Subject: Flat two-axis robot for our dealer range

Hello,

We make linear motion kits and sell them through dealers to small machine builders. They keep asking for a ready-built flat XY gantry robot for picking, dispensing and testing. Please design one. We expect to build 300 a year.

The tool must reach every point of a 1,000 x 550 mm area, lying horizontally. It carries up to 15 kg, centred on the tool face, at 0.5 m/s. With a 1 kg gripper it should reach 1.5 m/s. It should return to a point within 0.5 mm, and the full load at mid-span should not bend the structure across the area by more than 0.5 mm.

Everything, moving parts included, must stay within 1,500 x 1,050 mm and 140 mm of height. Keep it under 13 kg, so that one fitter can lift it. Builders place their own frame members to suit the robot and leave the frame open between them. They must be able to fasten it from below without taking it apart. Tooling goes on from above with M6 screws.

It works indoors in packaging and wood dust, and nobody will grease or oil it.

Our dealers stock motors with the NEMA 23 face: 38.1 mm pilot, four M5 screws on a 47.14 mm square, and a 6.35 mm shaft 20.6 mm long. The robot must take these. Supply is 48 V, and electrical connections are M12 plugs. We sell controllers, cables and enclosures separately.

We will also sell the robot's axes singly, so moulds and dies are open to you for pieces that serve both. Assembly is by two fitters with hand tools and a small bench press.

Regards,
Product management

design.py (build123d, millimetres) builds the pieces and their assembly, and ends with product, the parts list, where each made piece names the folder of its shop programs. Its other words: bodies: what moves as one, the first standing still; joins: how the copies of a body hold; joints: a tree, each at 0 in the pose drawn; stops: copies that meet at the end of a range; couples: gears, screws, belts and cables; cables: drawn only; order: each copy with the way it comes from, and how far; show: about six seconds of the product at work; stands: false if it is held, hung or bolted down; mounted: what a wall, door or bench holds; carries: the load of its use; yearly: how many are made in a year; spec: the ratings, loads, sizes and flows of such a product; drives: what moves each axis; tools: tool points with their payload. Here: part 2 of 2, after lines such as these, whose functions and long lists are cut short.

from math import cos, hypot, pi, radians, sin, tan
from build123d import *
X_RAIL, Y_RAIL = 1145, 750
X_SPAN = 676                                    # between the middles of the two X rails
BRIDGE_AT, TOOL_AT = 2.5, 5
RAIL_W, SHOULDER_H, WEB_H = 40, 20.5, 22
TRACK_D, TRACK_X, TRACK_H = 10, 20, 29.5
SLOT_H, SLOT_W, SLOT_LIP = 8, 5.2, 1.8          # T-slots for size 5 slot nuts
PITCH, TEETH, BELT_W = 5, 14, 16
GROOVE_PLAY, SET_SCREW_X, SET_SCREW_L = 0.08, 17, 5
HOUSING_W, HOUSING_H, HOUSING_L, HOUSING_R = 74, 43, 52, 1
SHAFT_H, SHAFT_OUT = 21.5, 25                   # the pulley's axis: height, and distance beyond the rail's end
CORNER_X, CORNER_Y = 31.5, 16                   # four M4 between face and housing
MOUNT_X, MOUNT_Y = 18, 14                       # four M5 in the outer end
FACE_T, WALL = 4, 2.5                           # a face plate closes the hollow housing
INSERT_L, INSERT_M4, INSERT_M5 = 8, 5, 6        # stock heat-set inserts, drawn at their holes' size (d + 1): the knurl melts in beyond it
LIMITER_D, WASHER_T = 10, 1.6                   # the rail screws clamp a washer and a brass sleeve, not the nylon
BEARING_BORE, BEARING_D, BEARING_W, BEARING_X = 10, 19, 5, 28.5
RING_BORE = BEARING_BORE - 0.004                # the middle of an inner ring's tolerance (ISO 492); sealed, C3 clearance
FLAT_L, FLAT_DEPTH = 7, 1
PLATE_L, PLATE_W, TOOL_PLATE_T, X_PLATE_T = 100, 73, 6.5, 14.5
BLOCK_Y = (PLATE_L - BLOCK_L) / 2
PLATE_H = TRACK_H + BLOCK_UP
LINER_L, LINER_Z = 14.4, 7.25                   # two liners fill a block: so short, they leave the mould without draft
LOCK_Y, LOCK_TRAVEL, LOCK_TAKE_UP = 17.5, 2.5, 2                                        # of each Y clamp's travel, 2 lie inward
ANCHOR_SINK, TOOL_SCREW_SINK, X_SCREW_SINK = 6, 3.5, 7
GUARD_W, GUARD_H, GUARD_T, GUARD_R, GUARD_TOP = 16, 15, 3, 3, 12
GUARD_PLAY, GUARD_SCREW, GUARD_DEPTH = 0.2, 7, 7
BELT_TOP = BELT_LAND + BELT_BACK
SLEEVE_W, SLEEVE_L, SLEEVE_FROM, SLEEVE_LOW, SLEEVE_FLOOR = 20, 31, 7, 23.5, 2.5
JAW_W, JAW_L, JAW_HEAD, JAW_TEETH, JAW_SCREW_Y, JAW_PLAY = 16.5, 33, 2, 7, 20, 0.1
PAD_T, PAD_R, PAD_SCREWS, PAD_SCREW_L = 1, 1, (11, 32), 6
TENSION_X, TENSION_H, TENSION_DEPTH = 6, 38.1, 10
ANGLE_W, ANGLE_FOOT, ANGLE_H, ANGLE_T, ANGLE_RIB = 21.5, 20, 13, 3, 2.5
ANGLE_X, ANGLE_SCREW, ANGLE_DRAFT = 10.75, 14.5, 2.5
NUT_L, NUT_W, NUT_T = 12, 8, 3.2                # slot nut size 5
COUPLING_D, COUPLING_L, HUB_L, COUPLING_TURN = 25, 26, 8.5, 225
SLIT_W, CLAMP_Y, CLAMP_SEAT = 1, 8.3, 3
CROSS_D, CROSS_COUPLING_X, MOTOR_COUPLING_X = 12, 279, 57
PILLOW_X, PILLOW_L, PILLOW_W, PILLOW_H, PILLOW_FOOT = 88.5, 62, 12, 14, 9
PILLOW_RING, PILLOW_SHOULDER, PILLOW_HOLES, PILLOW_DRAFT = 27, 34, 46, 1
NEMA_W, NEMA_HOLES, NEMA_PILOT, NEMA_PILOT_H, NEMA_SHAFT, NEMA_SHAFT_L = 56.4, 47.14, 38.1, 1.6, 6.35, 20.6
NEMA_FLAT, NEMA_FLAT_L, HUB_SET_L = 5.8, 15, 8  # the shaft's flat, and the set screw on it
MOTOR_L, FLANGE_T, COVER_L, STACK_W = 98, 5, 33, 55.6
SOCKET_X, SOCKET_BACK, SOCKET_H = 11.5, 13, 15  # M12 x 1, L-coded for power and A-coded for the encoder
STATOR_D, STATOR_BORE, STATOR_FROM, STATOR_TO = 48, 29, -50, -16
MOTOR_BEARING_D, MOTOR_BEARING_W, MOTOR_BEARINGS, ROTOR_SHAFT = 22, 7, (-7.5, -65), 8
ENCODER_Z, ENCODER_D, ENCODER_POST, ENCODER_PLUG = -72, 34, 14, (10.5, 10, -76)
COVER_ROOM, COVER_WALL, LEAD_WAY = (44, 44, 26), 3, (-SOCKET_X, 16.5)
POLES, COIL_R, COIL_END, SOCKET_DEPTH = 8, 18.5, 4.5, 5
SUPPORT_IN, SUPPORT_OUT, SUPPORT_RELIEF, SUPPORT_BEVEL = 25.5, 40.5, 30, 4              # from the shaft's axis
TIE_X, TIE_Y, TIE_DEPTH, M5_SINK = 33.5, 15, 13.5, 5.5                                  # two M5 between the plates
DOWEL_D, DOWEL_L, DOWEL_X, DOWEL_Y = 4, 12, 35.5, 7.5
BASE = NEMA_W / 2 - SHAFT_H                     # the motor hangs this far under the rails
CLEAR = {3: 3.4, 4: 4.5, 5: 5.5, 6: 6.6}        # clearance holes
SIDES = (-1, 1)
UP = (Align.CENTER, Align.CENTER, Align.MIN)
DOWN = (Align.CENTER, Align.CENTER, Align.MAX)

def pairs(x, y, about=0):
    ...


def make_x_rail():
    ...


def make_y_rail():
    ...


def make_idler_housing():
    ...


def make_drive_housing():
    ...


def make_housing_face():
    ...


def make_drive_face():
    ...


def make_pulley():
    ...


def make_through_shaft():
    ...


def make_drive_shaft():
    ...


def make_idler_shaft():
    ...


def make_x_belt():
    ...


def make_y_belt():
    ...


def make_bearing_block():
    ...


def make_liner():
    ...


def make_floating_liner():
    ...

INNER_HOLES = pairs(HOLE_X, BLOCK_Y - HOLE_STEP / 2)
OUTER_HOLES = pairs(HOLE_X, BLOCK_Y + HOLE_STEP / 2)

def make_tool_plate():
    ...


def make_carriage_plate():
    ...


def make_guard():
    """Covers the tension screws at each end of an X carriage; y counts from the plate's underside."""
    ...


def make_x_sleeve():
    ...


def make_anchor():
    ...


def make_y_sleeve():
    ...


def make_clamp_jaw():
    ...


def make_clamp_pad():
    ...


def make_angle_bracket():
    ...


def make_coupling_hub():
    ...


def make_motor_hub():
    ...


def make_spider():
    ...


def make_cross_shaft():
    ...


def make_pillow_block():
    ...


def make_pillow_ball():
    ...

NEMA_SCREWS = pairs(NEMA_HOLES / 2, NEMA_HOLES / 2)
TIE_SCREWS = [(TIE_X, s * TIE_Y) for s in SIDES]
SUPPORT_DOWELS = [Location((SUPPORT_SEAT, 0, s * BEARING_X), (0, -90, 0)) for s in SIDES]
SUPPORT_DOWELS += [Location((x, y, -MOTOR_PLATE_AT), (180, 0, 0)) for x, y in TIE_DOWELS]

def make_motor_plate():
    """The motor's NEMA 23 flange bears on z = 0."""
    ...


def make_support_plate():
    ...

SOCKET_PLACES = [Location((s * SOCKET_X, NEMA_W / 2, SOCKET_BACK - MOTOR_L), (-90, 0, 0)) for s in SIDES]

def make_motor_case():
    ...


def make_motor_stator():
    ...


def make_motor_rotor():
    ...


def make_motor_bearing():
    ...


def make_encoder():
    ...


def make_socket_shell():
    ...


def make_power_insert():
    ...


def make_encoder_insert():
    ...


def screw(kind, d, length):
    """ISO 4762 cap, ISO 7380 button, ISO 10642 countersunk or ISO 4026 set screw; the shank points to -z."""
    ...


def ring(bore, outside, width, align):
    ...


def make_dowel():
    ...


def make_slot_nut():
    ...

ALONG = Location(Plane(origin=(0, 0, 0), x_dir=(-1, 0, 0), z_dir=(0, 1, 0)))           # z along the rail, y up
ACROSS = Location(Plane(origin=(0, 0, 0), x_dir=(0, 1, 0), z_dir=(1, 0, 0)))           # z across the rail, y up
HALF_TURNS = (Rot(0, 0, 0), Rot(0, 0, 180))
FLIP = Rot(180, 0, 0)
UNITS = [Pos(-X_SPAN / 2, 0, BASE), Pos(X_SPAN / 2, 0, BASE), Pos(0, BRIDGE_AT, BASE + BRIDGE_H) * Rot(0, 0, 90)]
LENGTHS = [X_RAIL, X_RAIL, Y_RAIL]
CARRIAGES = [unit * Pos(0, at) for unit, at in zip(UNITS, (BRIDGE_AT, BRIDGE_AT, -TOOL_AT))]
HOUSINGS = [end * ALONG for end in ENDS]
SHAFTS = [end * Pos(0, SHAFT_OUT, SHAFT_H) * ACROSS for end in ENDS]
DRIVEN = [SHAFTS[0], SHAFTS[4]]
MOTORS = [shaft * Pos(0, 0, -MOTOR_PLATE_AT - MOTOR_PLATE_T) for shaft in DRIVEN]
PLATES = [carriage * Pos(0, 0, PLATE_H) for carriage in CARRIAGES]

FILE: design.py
BLOCKS = [carriage * turn * Pos(-TRACK_X, s * BLOCK_Y, TRACK_H) * ALONG for carriage in CARRIAGES for turn in HALF_TURNS for s in SIDES]
LINERS = [block * Pos(0, 0, s * LINER_Z) for block in BLOCKS for s in SIDES]
FIXED = [*range(4), *range(16, 20)]             # one track guides the bridge and one the tool; the other liners float sideways
FLOATING = [n for n in range(len(LINERS)) if n not in FIXED]
CLAMP_OUT = (PITCH, PITCH, 0)                   # the X clamps stand apart for the anchor
CLAMPS = [carriage * turn * Pos(0, out) for carriage, out in zip(CARRIAGES, CLAMP_OUT) for turn in HALF_TURNS]
# Each belt is cut just behind the innermost tooth of each jaw, so that its ends stay apart over the whole take-up
BELT_CUT = [2 * (length + 2 * SHAFT_OUT - out) + (TEETH - 1) * PITCH for length, out in zip(LENGTHS, CLAMP_OUT)]
GUARDS = [plate * turn * Pos(0, PLATE_L / 2 - GUARD_T) * ALONG for plate in PLATES[:2] for turn in HALF_TURNS]
# Two brackets hold each side of the bridge on each carriage
ANGLES = [plate * turn * Pos(s * ANGLE_X, RAIL_W / 2, X_PLATE_T) for plate in PLATES[:2] for turn in HALF_TURNS for s in SIDES]
CROSS = SHAFTS[0] * Pos(0, 0, X_SPAN / 2)
COUPLINGS = [shaft * Pos(0, 0, -MOTOR_COUPLING_X) for shaft in DRIVEN] + [CROSS * Pos(0, 0, s * CROSS_COUPLING_X) for s in SIDES]
COUPLINGS = [coupling * Rot(0, 0, COUPLING_TURN) for coupling in COUPLINGS]
LOW_HUB = Rot(0, 0, 90) * Pos(0, 0, -COUPLING_L / 2)
HIGH_HUB = Rot(0, 180, 0) * Pos(0, 0, -COUPLING_L / 2)
MOTOR_HUBS = [coupling * LOW_HUB for coupling in COUPLINGS[:2]]
HUBS = [coupling * HIGH_HUB for coupling in COUPLINGS[:2]] + [coupling * side for coupling in COUPLINGS[2:] for side in (LOW_HUB, HIGH_HUB)]
PILLOWS = [Pos(s * PILLOW_X, X_RAIL / 2 + SHAFT_OUT, BASE + SHAFT_H - PILLOW_H) for s in SIDES]

if __name__ == "__main__":
    x_rail, y_rail, x_belt, y_belt = make_x_rail(), make_y_rail(), make_x_belt(), make_y_belt()
    face, drive_face, drive_housing, idler_housing = make_housing_face(), make_drive_face(), make_drive_housing(), make_idler_housing()
    pulley, through_shaft, drive_shaft, idler_shaft = make_pulley(), make_through_shaft(), make_drive_shaft(), make_idler_shaft()
    block, fixed_liner, floating_liner = make_bearing_block(), make_liner(), make_floating_liner()
    carriage_plate, tool_plate, guard = make_carriage_plate(), make_tool_plate(), make_guard()
    x_sleeve, y_sleeve, anchor, jaw, pad = make_x_sleeve(), make_y_sleeve(), make_anchor(), make_clamp_jaw(), make_clamp_pad()
    angle, slot_nut, washer_m6 = make_angle_bracket(), make_slot_nut(), ring(6.4, 12, WASHER_T, UP)
    limiter, dowel = ring(CLEAR[6], LIMITER_D, FACE_T, UP), make_dowel()
    coupling_hub, motor_hub, spider, cross_shaft = make_coupling_hub(), make_motor_hub(), make_spider(), make_cross_shaft()
    pillow, ball, motor_plate, support_plate = make_pillow_block(), make_pillow_ball(), make_motor_plate(), make_support_plate()
    case, stator, rotor, motor_bearing, encoder = make_motor_case(), make_motor_stator(), make_motor_rotor(), make_motor_bearing(), make_encoder()
    shell, power_insert, encoder_insert = make_socket_shell(), make_power_insert(), make_encoder_insert()
    inner_ring, outer_ring = ring(RING_BORE, 12.9, BEARING_W, UP), ring(13.4, BEARING_D, BEARING_W, UP)
    insert_m4, insert_m5 = ring(4, INSERT_M4, INSERT_L, DOWN), ring(5, INSERT_M5, INSERT_L, DOWN)
    cap_m3x10, cap_m3x50, cap_m5x16, cap_m6x16 = screw("cap", 3, 10), screw("cap", 3, 50), screw("cap", 5, 16), screw("cap", 6, 16)
    button_m4x8, button_m4x12, button_m6x12 = screw("button", 4, 8), screw("button", 4, 12), screw("button", 6, 12)
    sunk_m3x6, sunk_m3x8, sunk_m4x12 = screw("countersunk", 3, 6), screw("countersunk", 3, 8), screw("countersunk", 4, 12)
    sunk_m5x10, set_m4x5, set_m4x8 = screw("countersunk", 5, 10), screw("set", 4, SET_SCREW_L), screw("set", 4, HUB_SET_L)
    cap_m3x40, cap_m5x12, cap_m5x14, set_m4x6 = screw("cap", 3, 40), screw("cap", 5, 12), screw("cap", 5, 14), screw("set", 4, PAD_SCREW_L)

    assembly = Compound(children=[
        *[unit * ALONG * x_rail for unit in UNITS[:2]],  # X rail
        UNITS[2] * ALONG * y_rail,  # Y rail-1
        *[unit * Pos(0, 0, SHAFT_H) * ACROSS * x_belt for unit in UNITS[:2]],  # X belt
        UNITS[2] * Pos(0, 0, SHAFT_H) * ACROSS * y_belt,  # Y belt-1
        *[at * drive_face for at in HOUSINGS[0::2]],  # Drive face
        *[at * face for at in HOUSINGS[1::2]],  # Housing face
        *[at * drive_housing for at in HOUSINGS[0::2]],  # Drive housing
        *[at * idler_housing for at in HOUSINGS[1::2]],  # Idler housing
        *[at * Pos(s * TRACK_X, TRACK_H) * limiter for at in HOUSINGS for s in SIDES],  # Compression limiter
        *[at * Pos(s * TRACK_X, TRACK_H, FACE_T) * washer_m6 for at in HOUSINGS for s in SIDES],  # Rail washer
        *[at * Pos(s * TRACK_X, TRACK_H, FACE_T + WASHER_T) * cap_m6x16 for at in HOUSINGS for s in SIDES],  # Rail screw
        *[at * Pos(s * CORNER_X, SHAFT_H + CORNER_Y) * FLIP * sunk_m4x12 for at in HOUSINGS for s in SIDES],  # Upper face screw
        *[at * Pos(s * CORNER_X, SHAFT_H - CORNER_Y) * FLIP * button_m4x12 for at in HOUSINGS for s in SIDES],  # Lower face screw
        *[at * Pos(x, y, FACE_T) * FLIP * insert_m4 for at in HOUSINGS for x, y in pairs(CORNER_X, CORNER_Y, SHAFT_H)],  # Face insert
        *[at * Pos(x, y, HOUSING_L) * insert_m5 for at in HOUSINGS[0::4] for x, y in pairs(MOUNT_X, MOUNT_Y, SHAFT_H)],  # Mount insert
        *[at * pulley for at in SHAFTS],  # Pulley
        *[at * Pos(FLAT_DEPTH - BEARING_BORE / 2 - SET_SCREW_L, 0, s * SET_SCREW_X) * Rot(0, -90, 0) * set_m4x5 for at in SHAFTS for s in SIDES],  # Set screw
        *[at * Pos(0, 0, s * BEARING_X - BEARING_W / 2) * inner_ring for at in SHAFTS for s in SIDES],  # Bearing inner ring
        *[at * Pos(0, 0, s * BEARING_X - BEARING_W / 2) * outer_ring for at in SHAFTS for s in SIDES],  # Bearing outer ring
        SHAFTS[0] * through_shaft,  # Through shaft-1
        *[at * drive_shaft for at in SHAFTS[2::2]],  # Drive shaft
        *[at * idler_shaft for at in SHAFTS[1::2]],  # Idler shaft
        *[at * carriage_plate for at in PLATES[:2]],  # Carriage plate
        PLATES[2] * tool_plate,  # Tool plate-1
        *[at * block for at in BLOCKS],  # Bearing block
        *[LINERS[n] * fixed_liner for n in FIXED],  # Liner
        *[LINERS[n] * floating_liner for n in FLOATING],  # Floating liner
        *[at * Pos(x, y, X_PLATE_T - X_SCREW_SINK) * cap_m6x16 for at in PLATES[:2] for x, y in INNER_HOLES + OUTER_HOLES],  # Carriage screw
        *[PLATES[2] * Pos(x, y, TOOL_PLATE_T - TOOL_SCREW_SINK) * button_m6x12 for x, y in INNER_HOLES],  # Tool plate screw
        *[at * ALONG * x_sleeve for at in CLAMPS[:4]],  # X clamp sleeve
        *[at * ALONG * y_sleeve for at in CLAMPS[4:]],  # Y clamp sleeve
        *[at * ACROSS * jaw for at in CLAMPS],  # Clamp jaw
        *[at * Pos(0, JAW_SCREW_Y, SLEEVE_LOW) * FLIP * sunk_m3x6 for at in CLAMPS],  # Jaw screw
        *[at * Pos(0, SLEEVE_FROM + SLEEVE_L / 2, BELT_TOP) * pad for at in CLAMPS],  # Clamp pad
        *[at * Pos(0, y, BELT_TOP + PAD_T + PAD_SCREW_L) * set_m4x6 for at in CLAMPS for y in PAD_SCREWS],  # Pad screw
        *[at * ALONG * anchor for at in CARRIAGES[:2]],  # Anchor
        *[at * Pos(0, 0, X_PLATE_T - ANCHOR_SINK) * cap_m5x12 for at in PLATES[:2]],  # Anchor screw
        *[at * ALONG * Pos(s * TENSION_X, TENSION_H, SLEEVE_FROM + SLEEVE_L) * cap_m3x40 for at in CLAMPS[:4] for s in SIDES],  # X tension screw
        *[at * ALONG * Pos(-TENSION_X, TENSION_H, SLEEVE_FROM + SLEEVE_L) * cap_m3x50 for at in CLAMPS[4:]],  # Y tension screw
        *[at * Pos(0, LOCK_Y, PLATE_H + TOOL_PLATE_T) * sunk_m5x10 for at in CLAMPS[4:]],  # Y lock screw
        *[at * guard for at in GUARDS],  # Guard
        *[at * Pos(0, GUARD_SCREW, GUARD_T) * sunk_m3x8 for at in GUARDS],  # Guard screw
        *[at * angle for at in ANGLES],  # Angle bracket
        *[at * Pos(0, ANGLE_SCREW, ANGLE_T) * button_m4x12 for at in ANGLES],  # Foot screw
        *[at * Pos(0, ANGLE_T, SLOT_H) * Rot(-90, 0, 0) * button_m4x8 for at in ANGLES],  # Slot screw
        *[at * Pos(0, -SLOT_LIP, SLOT_H) * Rot(-90, 0, 0) * slot_nut for at in ANGLES],  # Slot nut
        CROSS * cross_shaft,  # Cross shaft-1
        *[at * coupling_hub for at in HUBS],  # Coupling hub
        *[at * motor_hub for at in MOTOR_HUBS],  # Motor hub
        *[at * Pos(CLAMP_SEAT, CLAMP_Y, HUB_L / 2) * Rot(0, 90, 0) * cap_m3x10 for at in HUBS + MOTOR_HUBS],  # Hub screw
        *[at * Pos(NEMA_FLAT - NEMA_SHAFT / 2 + HUB_SET_L, 0, HUB_L / 2) * Rot(0, 90, 0) * set_m4x8 for at in MOTOR_HUBS],  # Hub set screw
        *[at * Rot(0, 0, 45) * spider for at in COUPLINGS],  # Spider
        *[at * pillow for at in PILLOWS],  # Pillow block
        *[at * Pos(0, 0, PILLOW_H) * ACROSS * ball for at in PILLOWS],  # Pillow ball
        *[at * Pos(0, s * PILLOW_HOLES / 2) * FLIP * insert_m5 for at in PILLOWS for s in SIDES],  # Pillow insert
        *[at * support_plate for at in DRIVEN],  # Support plate
        *[at * motor_plate for at in MOTORS],  # Motor plate
        *[at * hole * Pos(0, 0, -DOWEL_L / 2) * dowel for at in DRIVEN for hole in SUPPORT_DOWELS],  # Dowel
        *[at * Pos(SUPPORT_OUT - M5_SINK, y, z) * Rot(0, 90, 0) * cap_m5x16 for at in DRIVEN for z, y in pairs(MOUNT_X, MOUNT_Y)],  # Support screw
        *[at * Pos(x, y, M5_SINK) * FLIP * cap_m5x16 for at in MOTORS for x, y in TIE_SCREWS],  # Tie screw
        *[at * Pos(x, y, -FLANGE_T) * FLIP * cap_m5x14 for at in MOTORS for x, y in NEMA_SCREWS],  # Motor screw
        *[at * case for at in MOTORS],  # Motor case
        *[at * stator for at in MOTORS],  # Motor stator
        *[at * rotor for at in MOTORS],  # Motor rotor
        *[at * Pos(0, 0, z) * motor_bearing for at in MOTORS for z in MOTOR_BEARINGS],  # Motor bearing
        *[at * encoder for at in MOTORS],  # Encoder
        *[at * place * shell for at in MOTORS for place in SOCKET_PLACES],  # Socket shell
        *[at * SOCKET_PLACES[0] * power_insert for at in MOTORS],  # Power socket
        *[at * SOCKET_PLACES[1] * encoder_insert for at in MOTORS],  # Encoder socket
    ])


# ---- The product
def copies(name, group, each=1):
    """The copies of a piece that belong to one unit, end, clamp or motor, counted from 0."""
    return [f"{name}-{group * each + k + 1}" for k in range(each)]


def point(place, *at):
    return [round(v, 4) for v in (place * Pos(*at)).position]


def way(place, *along):
    return [round(a - b, 3) for a, b in zip(point(place, *along), point(place, 0, 0, 0))]


def put(names, place, along, travel):
    return {"put": names, "from": way(place, *along), "travel": travel}


def made(folder, material, finish, **more):
    return {"folder": folder, "material": material, "finish": finish, **more}


RAIL_NAMES, BELT_NAMES = ["X rail-1", "X rail-2", "Y rail-1"], ["X belt-1", "X belt-2", "Y belt-1"]
PLATE_NAMES = ["Carriage plate-1", "Carriage plate-2", "Tool plate-1"]
LINER_NAMES = [f"Liner-{FIXED.index(n) + 1}" if n in FIXED else f"Floating liner-{FLOATING.index(n) + 1}" for n in range(len(LINERS))]
PLATE_SCREWS = [copies("Carriage screw", 0, 8), copies("Carriage screw", 1, 8), copies("Tool plate screw", 0, 4)]
SLEEVE_NAMES = copies("X clamp sleeve", 0, 4) + copies("Y clamp sleeve", 0, 2)
HOUSING_NAMES = [f"{kind} housing-{u}" for u in (1, 2, 3) for kind in ("Drive", "Idler")]
FACE_NAMES = [f"{kind} face-{u}" for u in (1, 2, 3) for kind in ("Drive", "Housing")]
SHAFT_NAMES = ["Through shaft-1", "Idler shaft-1", "Drive shaft-1", "Idler shaft-2", "Drive shaft-2", "Idler shaft-3"]
HUB_NAMES = copies("Coupling hub", 0, 6) + copies("Motor hub", 0, 2)
HUB_SHAFTS = ["Through shaft-1", "Drive shaft-2", "Through shaft-1", "Cross shaft-1", "Cross shaft-1", "Drive shaft-1", "Motor rotor-1", "Motor rotor-2"]
MOTOR = "stepper motor NEMA 23, 2.0 N m, 48 V 4.2 A, with 500-line encoder, L-coded M12 power socket and A-coded M12 encoder socket"
COUPLING = "backlash-free jaw coupling 25 x 26"
CLAMP_THREAD = {"male": False, "d": 3, "pitch": 0.5, "from": [-SLIT_W / 2, CLAMP_Y, HUB_L / 2], "to": [-9, CLAMP_Y, HUB_L / 2]}
SET_THREAD = {"male": False, "d": 4, "pitch": 0.7, "from": [COUPLING_D / 2, 0, HUB_L / 2], "to": [NEMA_SHAFT / 2, 0, HUB_L / 2]}
FEED = PITCH * TEETH / 360                      # mm a degree of the pulley


def carriage_copies(u):
    clamps = [*SLEEVE_NAMES[2 * u:2 * u + 2], *copies("Clamp jaw", u, 2), *copies("Jaw screw", u, 2), *copies("Clamp pad", u, 2), *copies("Pad screw", u, 4)]
    if u < 2:
        clamps += [*copies("Anchor", u), *copies("Anchor screw", u), *copies("X tension screw", u, 4)]
    else:
        clamps += [*copies("Y tension screw", 0, 2), *copies("Y lock screw", 0, 2)]
    return [PLATE_NAMES[u], *copies("Bearing block", u, 4), *LINER_NAMES[8 * u:8 * u + 8], *PLATE_SCREWS[u], *clamps]


def end_copies(e):
    return [HOUSING_NAMES[e], FACE_NAMES[e], *copies("Face insert", e, 4), *copies("Compression limiter", e, 2),
            *[c for name in ("Rail washer", "Rail screw", "Upper face screw", "Lower face screw", "Bearing outer ring") for c in copies(name, e, 2)]]


def pulley_copies(e):
    return [SHAFT_NAMES[e], *copies("Pulley", e), *copies("Set screw", e, 2), *copies("Bearing inner ring", e, 2)]


def motor_copies(m):
    return [*[c for name in ("Motor case", "Motor stator", "Encoder", "Power socket", "Encoder socket") for c in copies(name, m)],
            *copies("Motor bearing", m, 2), *copies("Socket shell", m, 2)]


def motor_leads(m, body):
    """Under the rear cover, from the sockets to the windings and to the encoder."""
    at, foot, bend = MOTORS[m], (0, 0, -SOCKET_DEPTH), NEMA_W / 2 - SOCKET_DEPTH - LEAD_WAY[1]
    down, forward = way(at, 0, -1, 0), way(at, 0, 0, 1)
    phases = [[body, point(at * SOCKET_PLACES[0], *foot), down], [body, point(at, *LEAD_WAY, SOCKET_BACK - MOTOR_L + bend), forward],
              [body, point(at, *LEAD_WAY, STATOR_FROM - COIL_END), forward]]
    signals = [[body, point(at * SOCKET_PLACES[1], *foot), down], [body, point(at, *ENCODER_PLUG), forward]]
    return [{"d": 2.2, "finish": "red rubber", "through": phases}, {"d": 2, "finish": "grey rubber", "through": signals}]


def hub_copies(*hubs):
    return [c for h in hubs for c in (HUB_NAMES[h], f"Hub screw-{h + 1}")]


def hub_steps(h):
    place = (HUBS + MOTOR_HUBS)[h]
    return [put([HUB_NAMES[h]], place, (0, 0, 1), 25), put([f"Hub screw-{h + 1}"], place, (1, 0, 0), 20)]


def block_steps(u):
    """Each block takes a liner from either side, and slides on from the nearer end of the rail."""
    steps = []
    for b, end in zip(range(4 * u, 4 * u + 4), 2 * SIDES):
        liners = [put([name], BLOCKS[b], (0, 0, s), 20) for name, s in zip(LINER_NAMES[2 * b:], SIDES)]
        steps += [{"group": f"block {b + 1}", "steps": [{"put": copies("Bearing block", b)}, *liners]},
                  put([f"@block {b + 1}"], BLOCKS[b], (0, 0, end), LENGTHS[u] / 2)]
    return steps


def face_steps(e):
    at = HOUSINGS[e]
    return [{"group": f"face {e + 1}", "steps": [{"put": [FACE_NAMES[e]]}, put(copies("Compression limiter", e, 2), at, (0, 0, 1), 10)]},
            put([f"@face {e + 1}"], at, (0, 0, 1), 15), put(copies("Rail washer", e, 2), at, (0, 0, 1), 25), put(copies("Rail screw", e, 2), at, (0, 0, 1), 40)]


def spindle_steps(e):
    """On the bench: the pulley against the collar, then each bearing is pressed on from its own end up to its shoulder."""
    shaft = SHAFTS[e]
    bearings = [[f"Bearing inner ring-{b}", f"Bearing outer ring-{b}"] for b in (2 * e + 1, 2 * e + 2)]
    return [{"put": [SHAFT_NAMES[e]]}, put(copies("Pulley", e), shaft, (0, 0, -1), 85), put(copies("Set screw", e, 2), shaft, (-1, 0, 0), 15),
            *[put(pair, shaft, (0, 0, s), 35) for pair, s in zip(bearings, SIDES)]]


def housing_steps(e):
    """The spindle goes sideways into the belt's slack loop and onto the face's cradles; the housing closes over both."""
    at = HOUSINGS[e]
    slack = way(at, 0, 0, PITCH if e % 2 else 2 * PITCH)                                # a drive spindle passes over the tongues
    inserts = [put(copies("Face insert", e, 4), at, (0, 0, -1), 15)]
    if e in (0, 4):
        inserts.append(put(copies("Mount insert", e // 4, 4), at, (0, 0, 1), 15))
    return [{"group": f"spindle {e + 1}", "steps": spindle_steps(e)},
            {"put": [f"@spindle {e + 1}"], "path": [slack, way(SHAFTS[e], 0, 0, 100)], "aside": {BELT_NAMES[e // 2]: slack}},
            {"group": f"housing {e + 1}", "steps": [{"put": [HOUSING_NAMES[e]]}, *inserts]}, put([f"@housing {e + 1}"], at, (0, 0, 1), 40),
            put(copies("Upper face screw", e, 2) + copies("Lower face screw", e, 2), at, (0, 0, -1), 20)]


def clamp_steps(c):
    """Sleeve and jaw are pushed over the belt's end, the pad follows, and its screws are tightened from above."""
    at = CLAMPS[c]
    clamp = [{"put": [SLEEVE_NAMES[c]]}, put(copies("Clamp jaw", c), at, (0, -1, 0), 45), put(copies("Jaw screw", c), at, (0, 0, -1), 15)]
    return [{"group": f"clamp {c + 1}", "steps": clamp}, {"put": [f"@clamp {c + 1}"], "along": BELT_NAMES[c // 2]},
            put(copies("Clamp pad", c), at, (0, 1, 0), 45), put(copies("Pad screw", c, 2), at, (0, 0, 1), 15)]


def plate_steps(u):
    """The plate comes down on the blocks' keys, and the belt is tensioned."""
    at, clamps = PLATES[u], (2 * u, 2 * u + 1)
    if u == 2:
        return [put([PLATE_NAMES[u]], at, (0, 0, 1), 20), put(PLATE_SCREWS[u], at, (0, 0, 1), 30),
                *[put(copies("Y tension screw", c - 2 * u), CLAMPS[c], (0, 1, 0), 70) for c in clamps], put(copies("Y lock screw", 0, 2), at, (0, 0, 1), 25)]
    plate = [{"put": [PLATE_NAMES[u]]}, put(copies("Anchor", u), at, (0, 0, -1), 25), put(copies("Anchor screw", u), at, (0, 0, 1), 25)]
    steps = [{"group": f"plate {u + 1}", "steps": plate}, put([f"@plate {u + 1}"], at, (0, 0, 1), 20), put(PLATE_SCREWS[u], at, (0, 0, 1), 30)]
    for c in clamps:
        steps += [put(copies("X tension screw", c, 2), CLAMPS[c], (0, 1, 0), 60),
                  put(copies("Guard", c), GUARDS[c], (0, 0, 1), 10), put(copies("Guard screw", c), GUARDS[c], (0, 0, 1), 15)]
    return steps


def unit_steps(u):
    """One belt axis."""
    first, second = 2 * u, 2 * u + 1
    steps = [{"put": [RAIL_NAMES[u]]}, *block_steps(u)]
    if u == 2:
        steps += [put([f"Slot nut-{n}"], UNITS[u], (0, 1 if n < 5 else -1, 0), 70) for n in (2, 1, 3, 4, 5, 6, 8, 7)]
    # The belt goes straight through the rail's chamber, and each end back through its face's upper window, leaving an open loop
    return [*steps, *face_steps(first), *face_steps(second), {"put": [BELT_NAMES[u]], "in_place": "threaded"},
            *housing_steps(first), *housing_steps(second), *clamp_steps(first), *clamp_steps(second), *plate_steps(u)]


def motor_steps(m):
    """Hub, bracket, then the motor with its own hub and the spider."""
    at, screws = DRIVEN[m], copies("Motor screw", m, 4)
    motor = [{"put": motor_copies(m) + copies("Motor rotor", m)}, *hub_steps(6 + m),
             put(copies("Hub set screw", m), MOTOR_HUBS[m], (1, 0, 0), 15), put(copies("Spider", m), at, (0, 0, 1), 15)]
    support = [{"put": copies("Support plate", m)}, put(copies("Dowel", 2 * m, 2), at, (-1, 0, 0), 15), put(copies("Dowel", 2 * m + 1, 2), at, (0, 0, -1), 15)]
    return [*hub_steps(m), {"group": f"support {m + 1}", "steps": support}, put([f"@support {m + 1}"], at, (1, 0, 0), 20),
            put(copies("Support screw", m, 4), at, (1, 0, 0), 25),
            put(copies("Motor plate", m), at, (0, 0, -1), 20), put(copies("Tie screw", m, 2), at, (0, 0, -1), 25),
            {"group": f"motor {m + 1}", "steps": motor}, put([f"@motor {m + 1}"], at, (0, 0, -1), 40),
            put(screws[:2], at, (0, 0, -1), 20), {"put": screws[2:], "path": [way(at, 0, 0, -16), way(at, 0, 25, 0)]}]


def cross_steps():
    steps = [{"put": ["Cross shaft-1"]}]
    for p, s in enumerate(SIDES):
        pillow = [{"put": copies("Pillow block", p)}, put(copies("Pillow insert", p, 2), PILLOWS[p], (0, 0, -1), 15),
                  put(copies("Pillow ball", p), CROSS, (0, 0, 1), 20)]
        steps += [{"group": f"pillow {p + 1}", "steps": pillow},
                  put([f"@pillow {p + 1}"], CROSS, (0, 0, s), 200), *hub_steps(3 + p), put(copies("Spider", 2 + p), CROSS, (0, 0, s), 15)]
    return steps


def bridge_steps():
    steps = unit_steps(2) + motor_steps(1)
    for a, at in enumerate(ANGLES):
        steps += [put(copies("Angle bracket", a), at, (0, 1, 0), 25), put(copies("Slot screw", a), at, (0, 1, 0), 25)]
    return steps


ANODISED, BLACK, STEEL = "anodised aluminium", "#38383a plastic", "stainless steel"
EXTRUDED, PLATE, HOUSING = "aluminium 6063-T6", "aluminium 6061-T6", "PA6-GF30"

product = {
    "name": "Flat XY gantry linear robot",
    "yearly": 300,
    "pieces": {
        "X rail": made("x_rail", EXTRUDED, ANODISED),
        "Y rail": made("y_rail", EXTRUDED, ANODISED),
        "Housing face": made("housing_face", HOUSING, BLACK),
        "Drive face": made("drive_face", HOUSING, BLACK),
        "Drive housing": made("drive_housing", HOUSING, BLACK),
        "Idler housing": made("idler_housing", HOUSING, BLACK),
        "Pulley": made("pulley", PLATE, "aluminium"),
        "Through shaft": made("through_shaft", "stainless steel 303", STEEL),
        "Drive shaft": made("drive_shaft", "stainless steel 303", STEEL),
        "Idler shaft": made("idler_shaft", "stainless steel 303", STEEL),
        "Carriage plate": made("carriage_plate", PLATE, ANODISED),
        "Tool plate": made("tool_plate", PLATE, ANODISED),
        "Bearing block": made("bearing_block", EXTRUDED, ANODISED),
        "Liner": made("liner", "acetal (POM)", "#d8d2a8 plastic", flexible=True),
        "Floating liner": made("floating_liner", "acetal (POM)", "#d8d2a8 plastic", flexible=True),
        "Pillow ball": made("pillow_ball", "acetal (POM)", "#d8cf8a plastic"),
        "Pillow block": made("pillow_block", "PA6", BLACK),
        "X clamp sleeve": made("x_sleeve", EXTRUDED, "black anodised aluminium"),
        "Y clamp sleeve": made("y_sleeve", EXTRUDED, "black anodised aluminium"),
        "Anchor": made("anchor", PLATE, "aluminium"),
        "Clamp jaw": made("clamp_jaw", EXTRUDED, "aluminium"),
        "Clamp pad": made("clamp_pad", "stainless spring steel 301", STEEL),            # hard strip: it stays elastic under its screws
        "Guard": made("guard", "acetal (POM)", BLACK),
        "Angle bracket": made("angle_bracket", "aluminium A380", "aluminium"),
        "Cross shaft": made("cross_shaft", "stainless steel 303", STEEL),
        "Support plate": made("support_plate", PLATE, ANODISED),
        "Motor plate": made("motor_plate", PLATE, ANODISED),
        "X belt": {"bought": f"toothed belt 16 AT5 x {BELT_CUT[0]}, open, polyurethane with steel cords", "material": "rubber", "finish": "black rubber", "grams": 135},
        "Y belt": {"bought": f"toothed belt 16 AT5 x {BELT_CUT[2]}, open, polyurethane with steel cords", "material": "rubber", "finish": "black rubber", "grams": 92},
        "Coupling hub": {"bought": f"clamp hub, bore 10, of a {COUPLING}", "material": "aluminium", "finish": "aluminium", "grams": 11, "threads": [CLAMP_THREAD]},
        "Motor hub": {"bought": f"clamp hub, bore 6.35, with set screw, of a {COUPLING}", "material": "aluminium", "finish": "aluminium", "grams": 12,
                      "threads": [CLAMP_THREAD, SET_THREAD]},
        # Three spiders lie in series before the right belt: at 0.8 N m they wind up by 0.09 mm of travel in all
        "Spider": {"bought": f"spider, 64 Shore D, 9 N m, 300 N m/rad, of a {COUPLING}", "material": "TPU", "finish": "#d9566c plastic", "grams": 2},
        "Bearing inner ring": {"bought": "BEARING 6800"},
        "Bearing outer ring": {"bought": "BEARING 6800"},
        "Motor case": {"bought": MOTOR, "material": "steel", "finish": "#38383a paint", "grams": 570},
        "Motor stator": {"bought": MOTOR, "material": "steel", "finish": "copper", "grams": 320},
        "Motor rotor": {"bought": MOTOR, "material": "steel", "finish": "steel", "grams": 195},
        "Motor bearing": {"bought": MOTOR, "material": "steel", "finish": "steel", "grams": 12},
        "Encoder": {"bought": MOTOR, "material": "FR4", "finish": "green plastic", "grams": 6},
        "Socket shell": {"bought": MOTOR, "material": "brass", "finish": "nickel", "grams": 10},
        "Power socket": {"bought": MOTOR, "material": "PA6", "finish": "black plastic", "grams": 2},
        "Encoder socket": {"bought": MOTOR, "material": "PA6", "finish": "black plastic", "grams": 2},
        "Slot nut": {"bought": "T-slot nut size 5, M4", "material": "steel", "finish": "zinc steel", "grams": 2,
                     "threads": [{"male": False, "d": 4, "pitch": 0.7, "from": [0, 0, 0], "to": [0, 0, -NUT_T]}]},
        "Face insert": {"bought": "INSERT M4x8"},
        "Mount insert": {"bought": "INSERT M5x8"},
        "Pillow insert": {"bought": "INSERT M5x8"},
        "Compression limiter": {"bought": "knurled heat-set compression limiter for M6, 10 x 6.6 x 4", "material": "brass", "finish": "brass", "grams": 1.5},
        "Dowel": {"bought": "ISO2338 4x12"},
        "Rail washer": {"bought": "ISO7089 M6"},
        # Every screw in a metal thread, but the guards' and the user's, is set with medium thread locker
        "Rail screw": {"bought": "ISO4762 M6x16"},                                      # at 5 N m
        "Upper face screw": {"bought": "ISO10642 M4x12", "finish": "blackened steel"},
        "Lower face screw": {"bought": "ISO7380 M4x12", "finish": STEEL},
        "Set screw": {"bought": "ISO4026 M4x5"},
        "Carriage screw": {"bought": "ISO4762 M6x16", "finish": STEEL},
        "Tool plate screw": {"bought": "ISO7380 M6x12", "finish": STEEL},
        "Jaw screw": {"bought": "ISO10642 M3x6"},
        "Anchor screw": {"bought": "ISO4762 M5x12"},
        "Pad screw": {"bought": "ISO4026 M4x6"},                                        # at 0.4 N m: 1 kN on a pad, against 180 N that lift the teeth
        "X tension screw": {"bought": "ISO4762 M3x40"},                                 # the belt's pull keeps it seated
        "Y tension screw": {"bought": "ISO4762 M3x50"},
        "Y lock screw": {"bought": "ISO10642 M5x10", "finish": STEEL},
        "Guard screw": {"bought": "ISO10642 M3x8", "finish": "blackened steel"},
        "Foot screw": {"bought": "ISO7380 M4x12", "finish": STEEL},
        "Slot screw": {"bought": "ISO7380 M4x8", "finish": STEEL},
        "Hub screw": {"bought": "ISO4762 M3x10", "finish": "zinc steel"},                # class 12.9, at 1.3 N m
        "Hub set screw": {"bought": "ISO4026 M4x8"},
        "Support screw": {"bought": "ISO4762 M5x16", "finish": STEEL},
        "Tie screw": {"bought": "ISO4762 M5x16", "finish": STEEL},
        "Motor screw": {"bought": "ISO4762 M5x14", "finish": STEEL},
    },
    "bodies": {
        "frame": ["X rail-1", "X rail-2"],
        "X drive": [*pulley_copies(0), *pulley_copies(2), *hub_copies(0, 2, 3, 4, 5, 6), "Spider-1", "Spider-3", "Spider-4", "Cross shaft-1",
                    "Motor rotor-1", "Hub set screw-1"],
        "left idler": pulley_copies(1),
        "right idler": pulley_copies(3),
        "bridge": [*carriage_copies(0), *carriage_copies(1), *copies("Guard", 0, 4), *copies("Guard screw", 0, 4),
                   *[c for name in ("Angle bracket", "Foot screw", "Slot screw", "Slot nut") for c in copies(name, 0, 8)],
                   "Y rail-1", "Y belt-1", *end_copies(4), *end_copies(5), *motor_copies(1), "Support plate-2", "Motor plate-2", *copies("Tie screw", 1, 2),
                   *[c for name in ("Mount insert", "Support screw", "Motor screw", "Dowel") for c in copies(name, 1, 4)]],
        "Y drive": [*pulley_copies(4), *hub_copies(1, 7), "Spider-2", "Motor rotor-2", "Hub set screw-2"],
        "Y idler": pulley_copies(5),
        "tool carriage": carriage_copies(2),
    },
    "joins": [
        *[[insert, HOUSING_NAMES[e], "press"] for e in range(6) for insert in copies("Face insert", e, 4)],
        *[[insert, HOUSING_NAMES[4 * m], "press"] for m in range(2) for insert in copies("Mount insert", m, 4)],
        *[[limiter, FACE_NAMES[e], "press"] for e in range(6) for limiter in copies("Compression limiter", e, 2)],
        *[[dowel, f"Support plate-{m + 1}", "press"] for m in range(2) for dowel in copies("Dowel", m, 4)],
        *[[inner, SHAFT_NAMES[e], "press"] for e in range(6) for inner in copies("Bearing inner ring", e, 2)],
        *[[name, f"Bearing block-{n // 2 + 1}", "snap"] for n, name in enumerate(LINER_NAMES)],
        *[[f"Pillow ball-{p}", f"Pillow block-{p}", "snap"] for p in (1, 2)],
        *[[insert, f"Pillow block-{p + 1}", "press"] for p in range(2) for insert in copies("Pillow insert", p, 2)],
        *[[name, shaft, "clamp"] for name, shaft in zip(HUB_NAMES, HUB_SHAFTS)],
    ],

    "joints": [
        {"name": "X", "type": "slide", "on": "frame", "moves": "bridge", "at": point(CARRIAGES[0], 0, 0, TRACK_H), "axis": [0, 1, 0],
         "range": [s * (X_RAIL - PLATE_L) / 2 - BRIDGE_AT for s in SIDES]},
        {"name": "Y", "type": "slide", "on": "bridge", "moves": "tool carriage", "at": point(CARRIAGES[2], 0, 0, TRACK_H), "axis": [1, 0, 0],
         "range": [s * (Y_RAIL - PLATE_L) / 2 - TOOL_AT for s in SIDES]},
        *[{"name": name, "type": "hinge", "on": on, "moves": name, "at": point(SHAFTS[e], 0, 0, 0), "axis": axis}
          for name, on, e, axis in [("X drive", "frame", 0, [-1, 0, 0]), ("left idler", "frame", 1, [-1, 0, 0]), ("right idler", "frame", 3, [-1, 0, 0]),
                                    ("Y drive", "bridge", 4, [0, 1, 0]), ("Y idler", "bridge", 5, [0, 1, 0])]],
    ],
    # The faces are the only stops. The controller keeps X to its rated 1,000 mm, 22 short of each, and slows both axes before their ends.
    "stops": [
        {"joint": "X", "at": (X_RAIL - PLATE_L) / 2 - BRIDGE_AT, "between": ["Carriage plate-1", "Drive face-1"]},
        {"joint": "X", "at": (PLATE_L - X_RAIL) / 2 - BRIDGE_AT, "between": ["Carriage plate-1", "Housing face-1"]},
        {"joint": "Y", "at": (PLATE_L - Y_RAIL) / 2 - TOOL_AT, "between": ["Tool plate-1", "Drive face-3"]},
        {"joint": "Y", "at": (Y_RAIL - PLATE_L) / 2 - TOOL_AT, "between": ["Tool plate-1", "Housing face-3"]},
    ],
    "couples": [
        # A driving pulley moves its carriage through the belt's teeth in the clamp jaws; Pulley-3 drives the right X carriage alike
        {"follows": "X drive", "drive": "X", "ratio": 1 / FEED, "between": ["Pulley-1", "Clamp jaw-1"], "belt": "X belt-1"},
        {"follows": "left idler", "drive": "X drive", "ratio": 1, "between": ["Pulley-2", "Pulley-1"], "belt": "X belt-1"},
        {"follows": "right idler", "drive": "X drive", "ratio": 1, "between": ["Pulley-4", "Pulley-3"], "belt": "X belt-2"},
        {"follows": "Y drive", "drive": "Y", "ratio": 1 / FEED, "between": ["Pulley-5", "Clamp jaw-5"], "belt": "Y belt-1"},
        {"follows": "Y idler", "drive": "Y drive", "ratio": 1, "between": ["Pulley-6", "Pulley-5"], "belt": "Y belt-1"},
    ],
    # 1.7 N m at low speed and 2.0 N m holding, on the pulley's pitch radius; about 70 N are left at 1.5 m/s (1,290 rpm).
    # Payload and speed are separate limits: X carries 15 kg at 0.5 m/s (130 N against 75 N of drag), and runs 1.5 m/s lightly loaded.
    "drives": [{"joint": joint, "by": [f"Motor case-{m}", f"Motor rotor-{m}"], "rated": 150, "peak": 179, "speed": 1500, "brake": False}
               for m, joint in ((1, "X"), (2, "Y"))],
    "tools": [{"on": "Tool plate-1", "at": point(PLATES[2], 0, 0, TOOL_PLATE_T), "payload_kg": 15}],
    "carries": [{"on": ["Tool plate-1"], "newtons": 150}],
    # Electrics. The robot ends at the four M12 sockets; cabinet, cables and energy chain are the user's, and sold apart.
    #   48 V, 10 A rail, from the cabinet's supply through a 10 A fuse and the safety relay's delayed contacts, to both power stages:
    #     X driver, 4.2 A a phase -> Power socket-1 (L-coded: A, /A, B, /B, earth; 5 x 1.5 mm2) -> phase leads -> Motor stator-1
    #     Y driver, 4.2 A a phase -> Power socket-2 (the same) -> phase leads -> Motor stator-2
    #   24 V, 2 A rail, from a supply of its own that the relay doesn't cut: controller, safety relay and each driver's logic input.
    #   5 V, 0.2 A rail, made in each driver from the 24 V, so that the encoders count on during a stop:
    #     X input <- Encoder socket-1 (5 V, 0 V, A, B and index as RS422 pairs) <- encoder leads <- Encoder-1
    #     Y input <- Encoder socket-2 (the same) <- encoder leads <- Encoder-2
    #   Stop button, two channels -> safety relay (stop category 1): its instant contacts make both drivers brake the motors
    #     (X within 15 mm loaded, 50 mm from 1.5 m/s), and its delayed contacts cut the 48 V after 0.5 s.
    #   There is no brake, fan or switch: each axis is homed against a housing at 10 mm/s and low current, and then to the encoder's index.
    "cables": [lead for m, body in enumerate(("frame", "bridge")) for lead in motor_leads(m, body)],
    "order": [
        *unit_steps(0), *motor_steps(0), *hub_steps(2),
        {"group": "cross shaft", "steps": cross_steps()}, put(["@cross shaft"], CROSS, (0, 0, 1), 20),
        {"group": "right unit", "steps": unit_steps(1) + hub_steps(5)}, put(["@right unit"], CROSS, (0, 0, 1), 20),
        {"group": "bridge", "steps": bridge_steps()}, put(["@bridge"], UNITS[2], (0, 0, 1), 30),
        put(copies("Foot screw", 0, 8), UNITS[2], (0, 0, 1), 50),
    ],
    "show": [
        {"move": {"X": 450, "Y": -280}, "seconds": 1.1},
        {"move": {"X": 450, "Y": 280}, "seconds": 1},
        {"move": {"X": -450, "Y": 280}, "seconds": 1.4},
        {"move": {"X": -450, "Y": -280}, "seconds": 1},
        {"move": {"X": 0, "Y": 0}, "seconds": 1.1},
    ],
    # The user's frame holds the rails by their lower slots and the pillow blocks, on 7.5 mm pads, by M5 screws from below.
    # It leaves the X motor free.
    # Belts, couplings and cross shaft are open as delivered: the user's enclosure guards them.
    "stands": False,
    "mounted": ["X rail-1", "X rail-2", "Pillow block-1", "Pillow block-2"],
    "spec": {"grams": 11000, "size": [945, 1265, 125], "volts": 48, "mates": [["Motor plate-1", "NEMA 23"], ["Motor plate-2", "NEMA 23"]]},
}
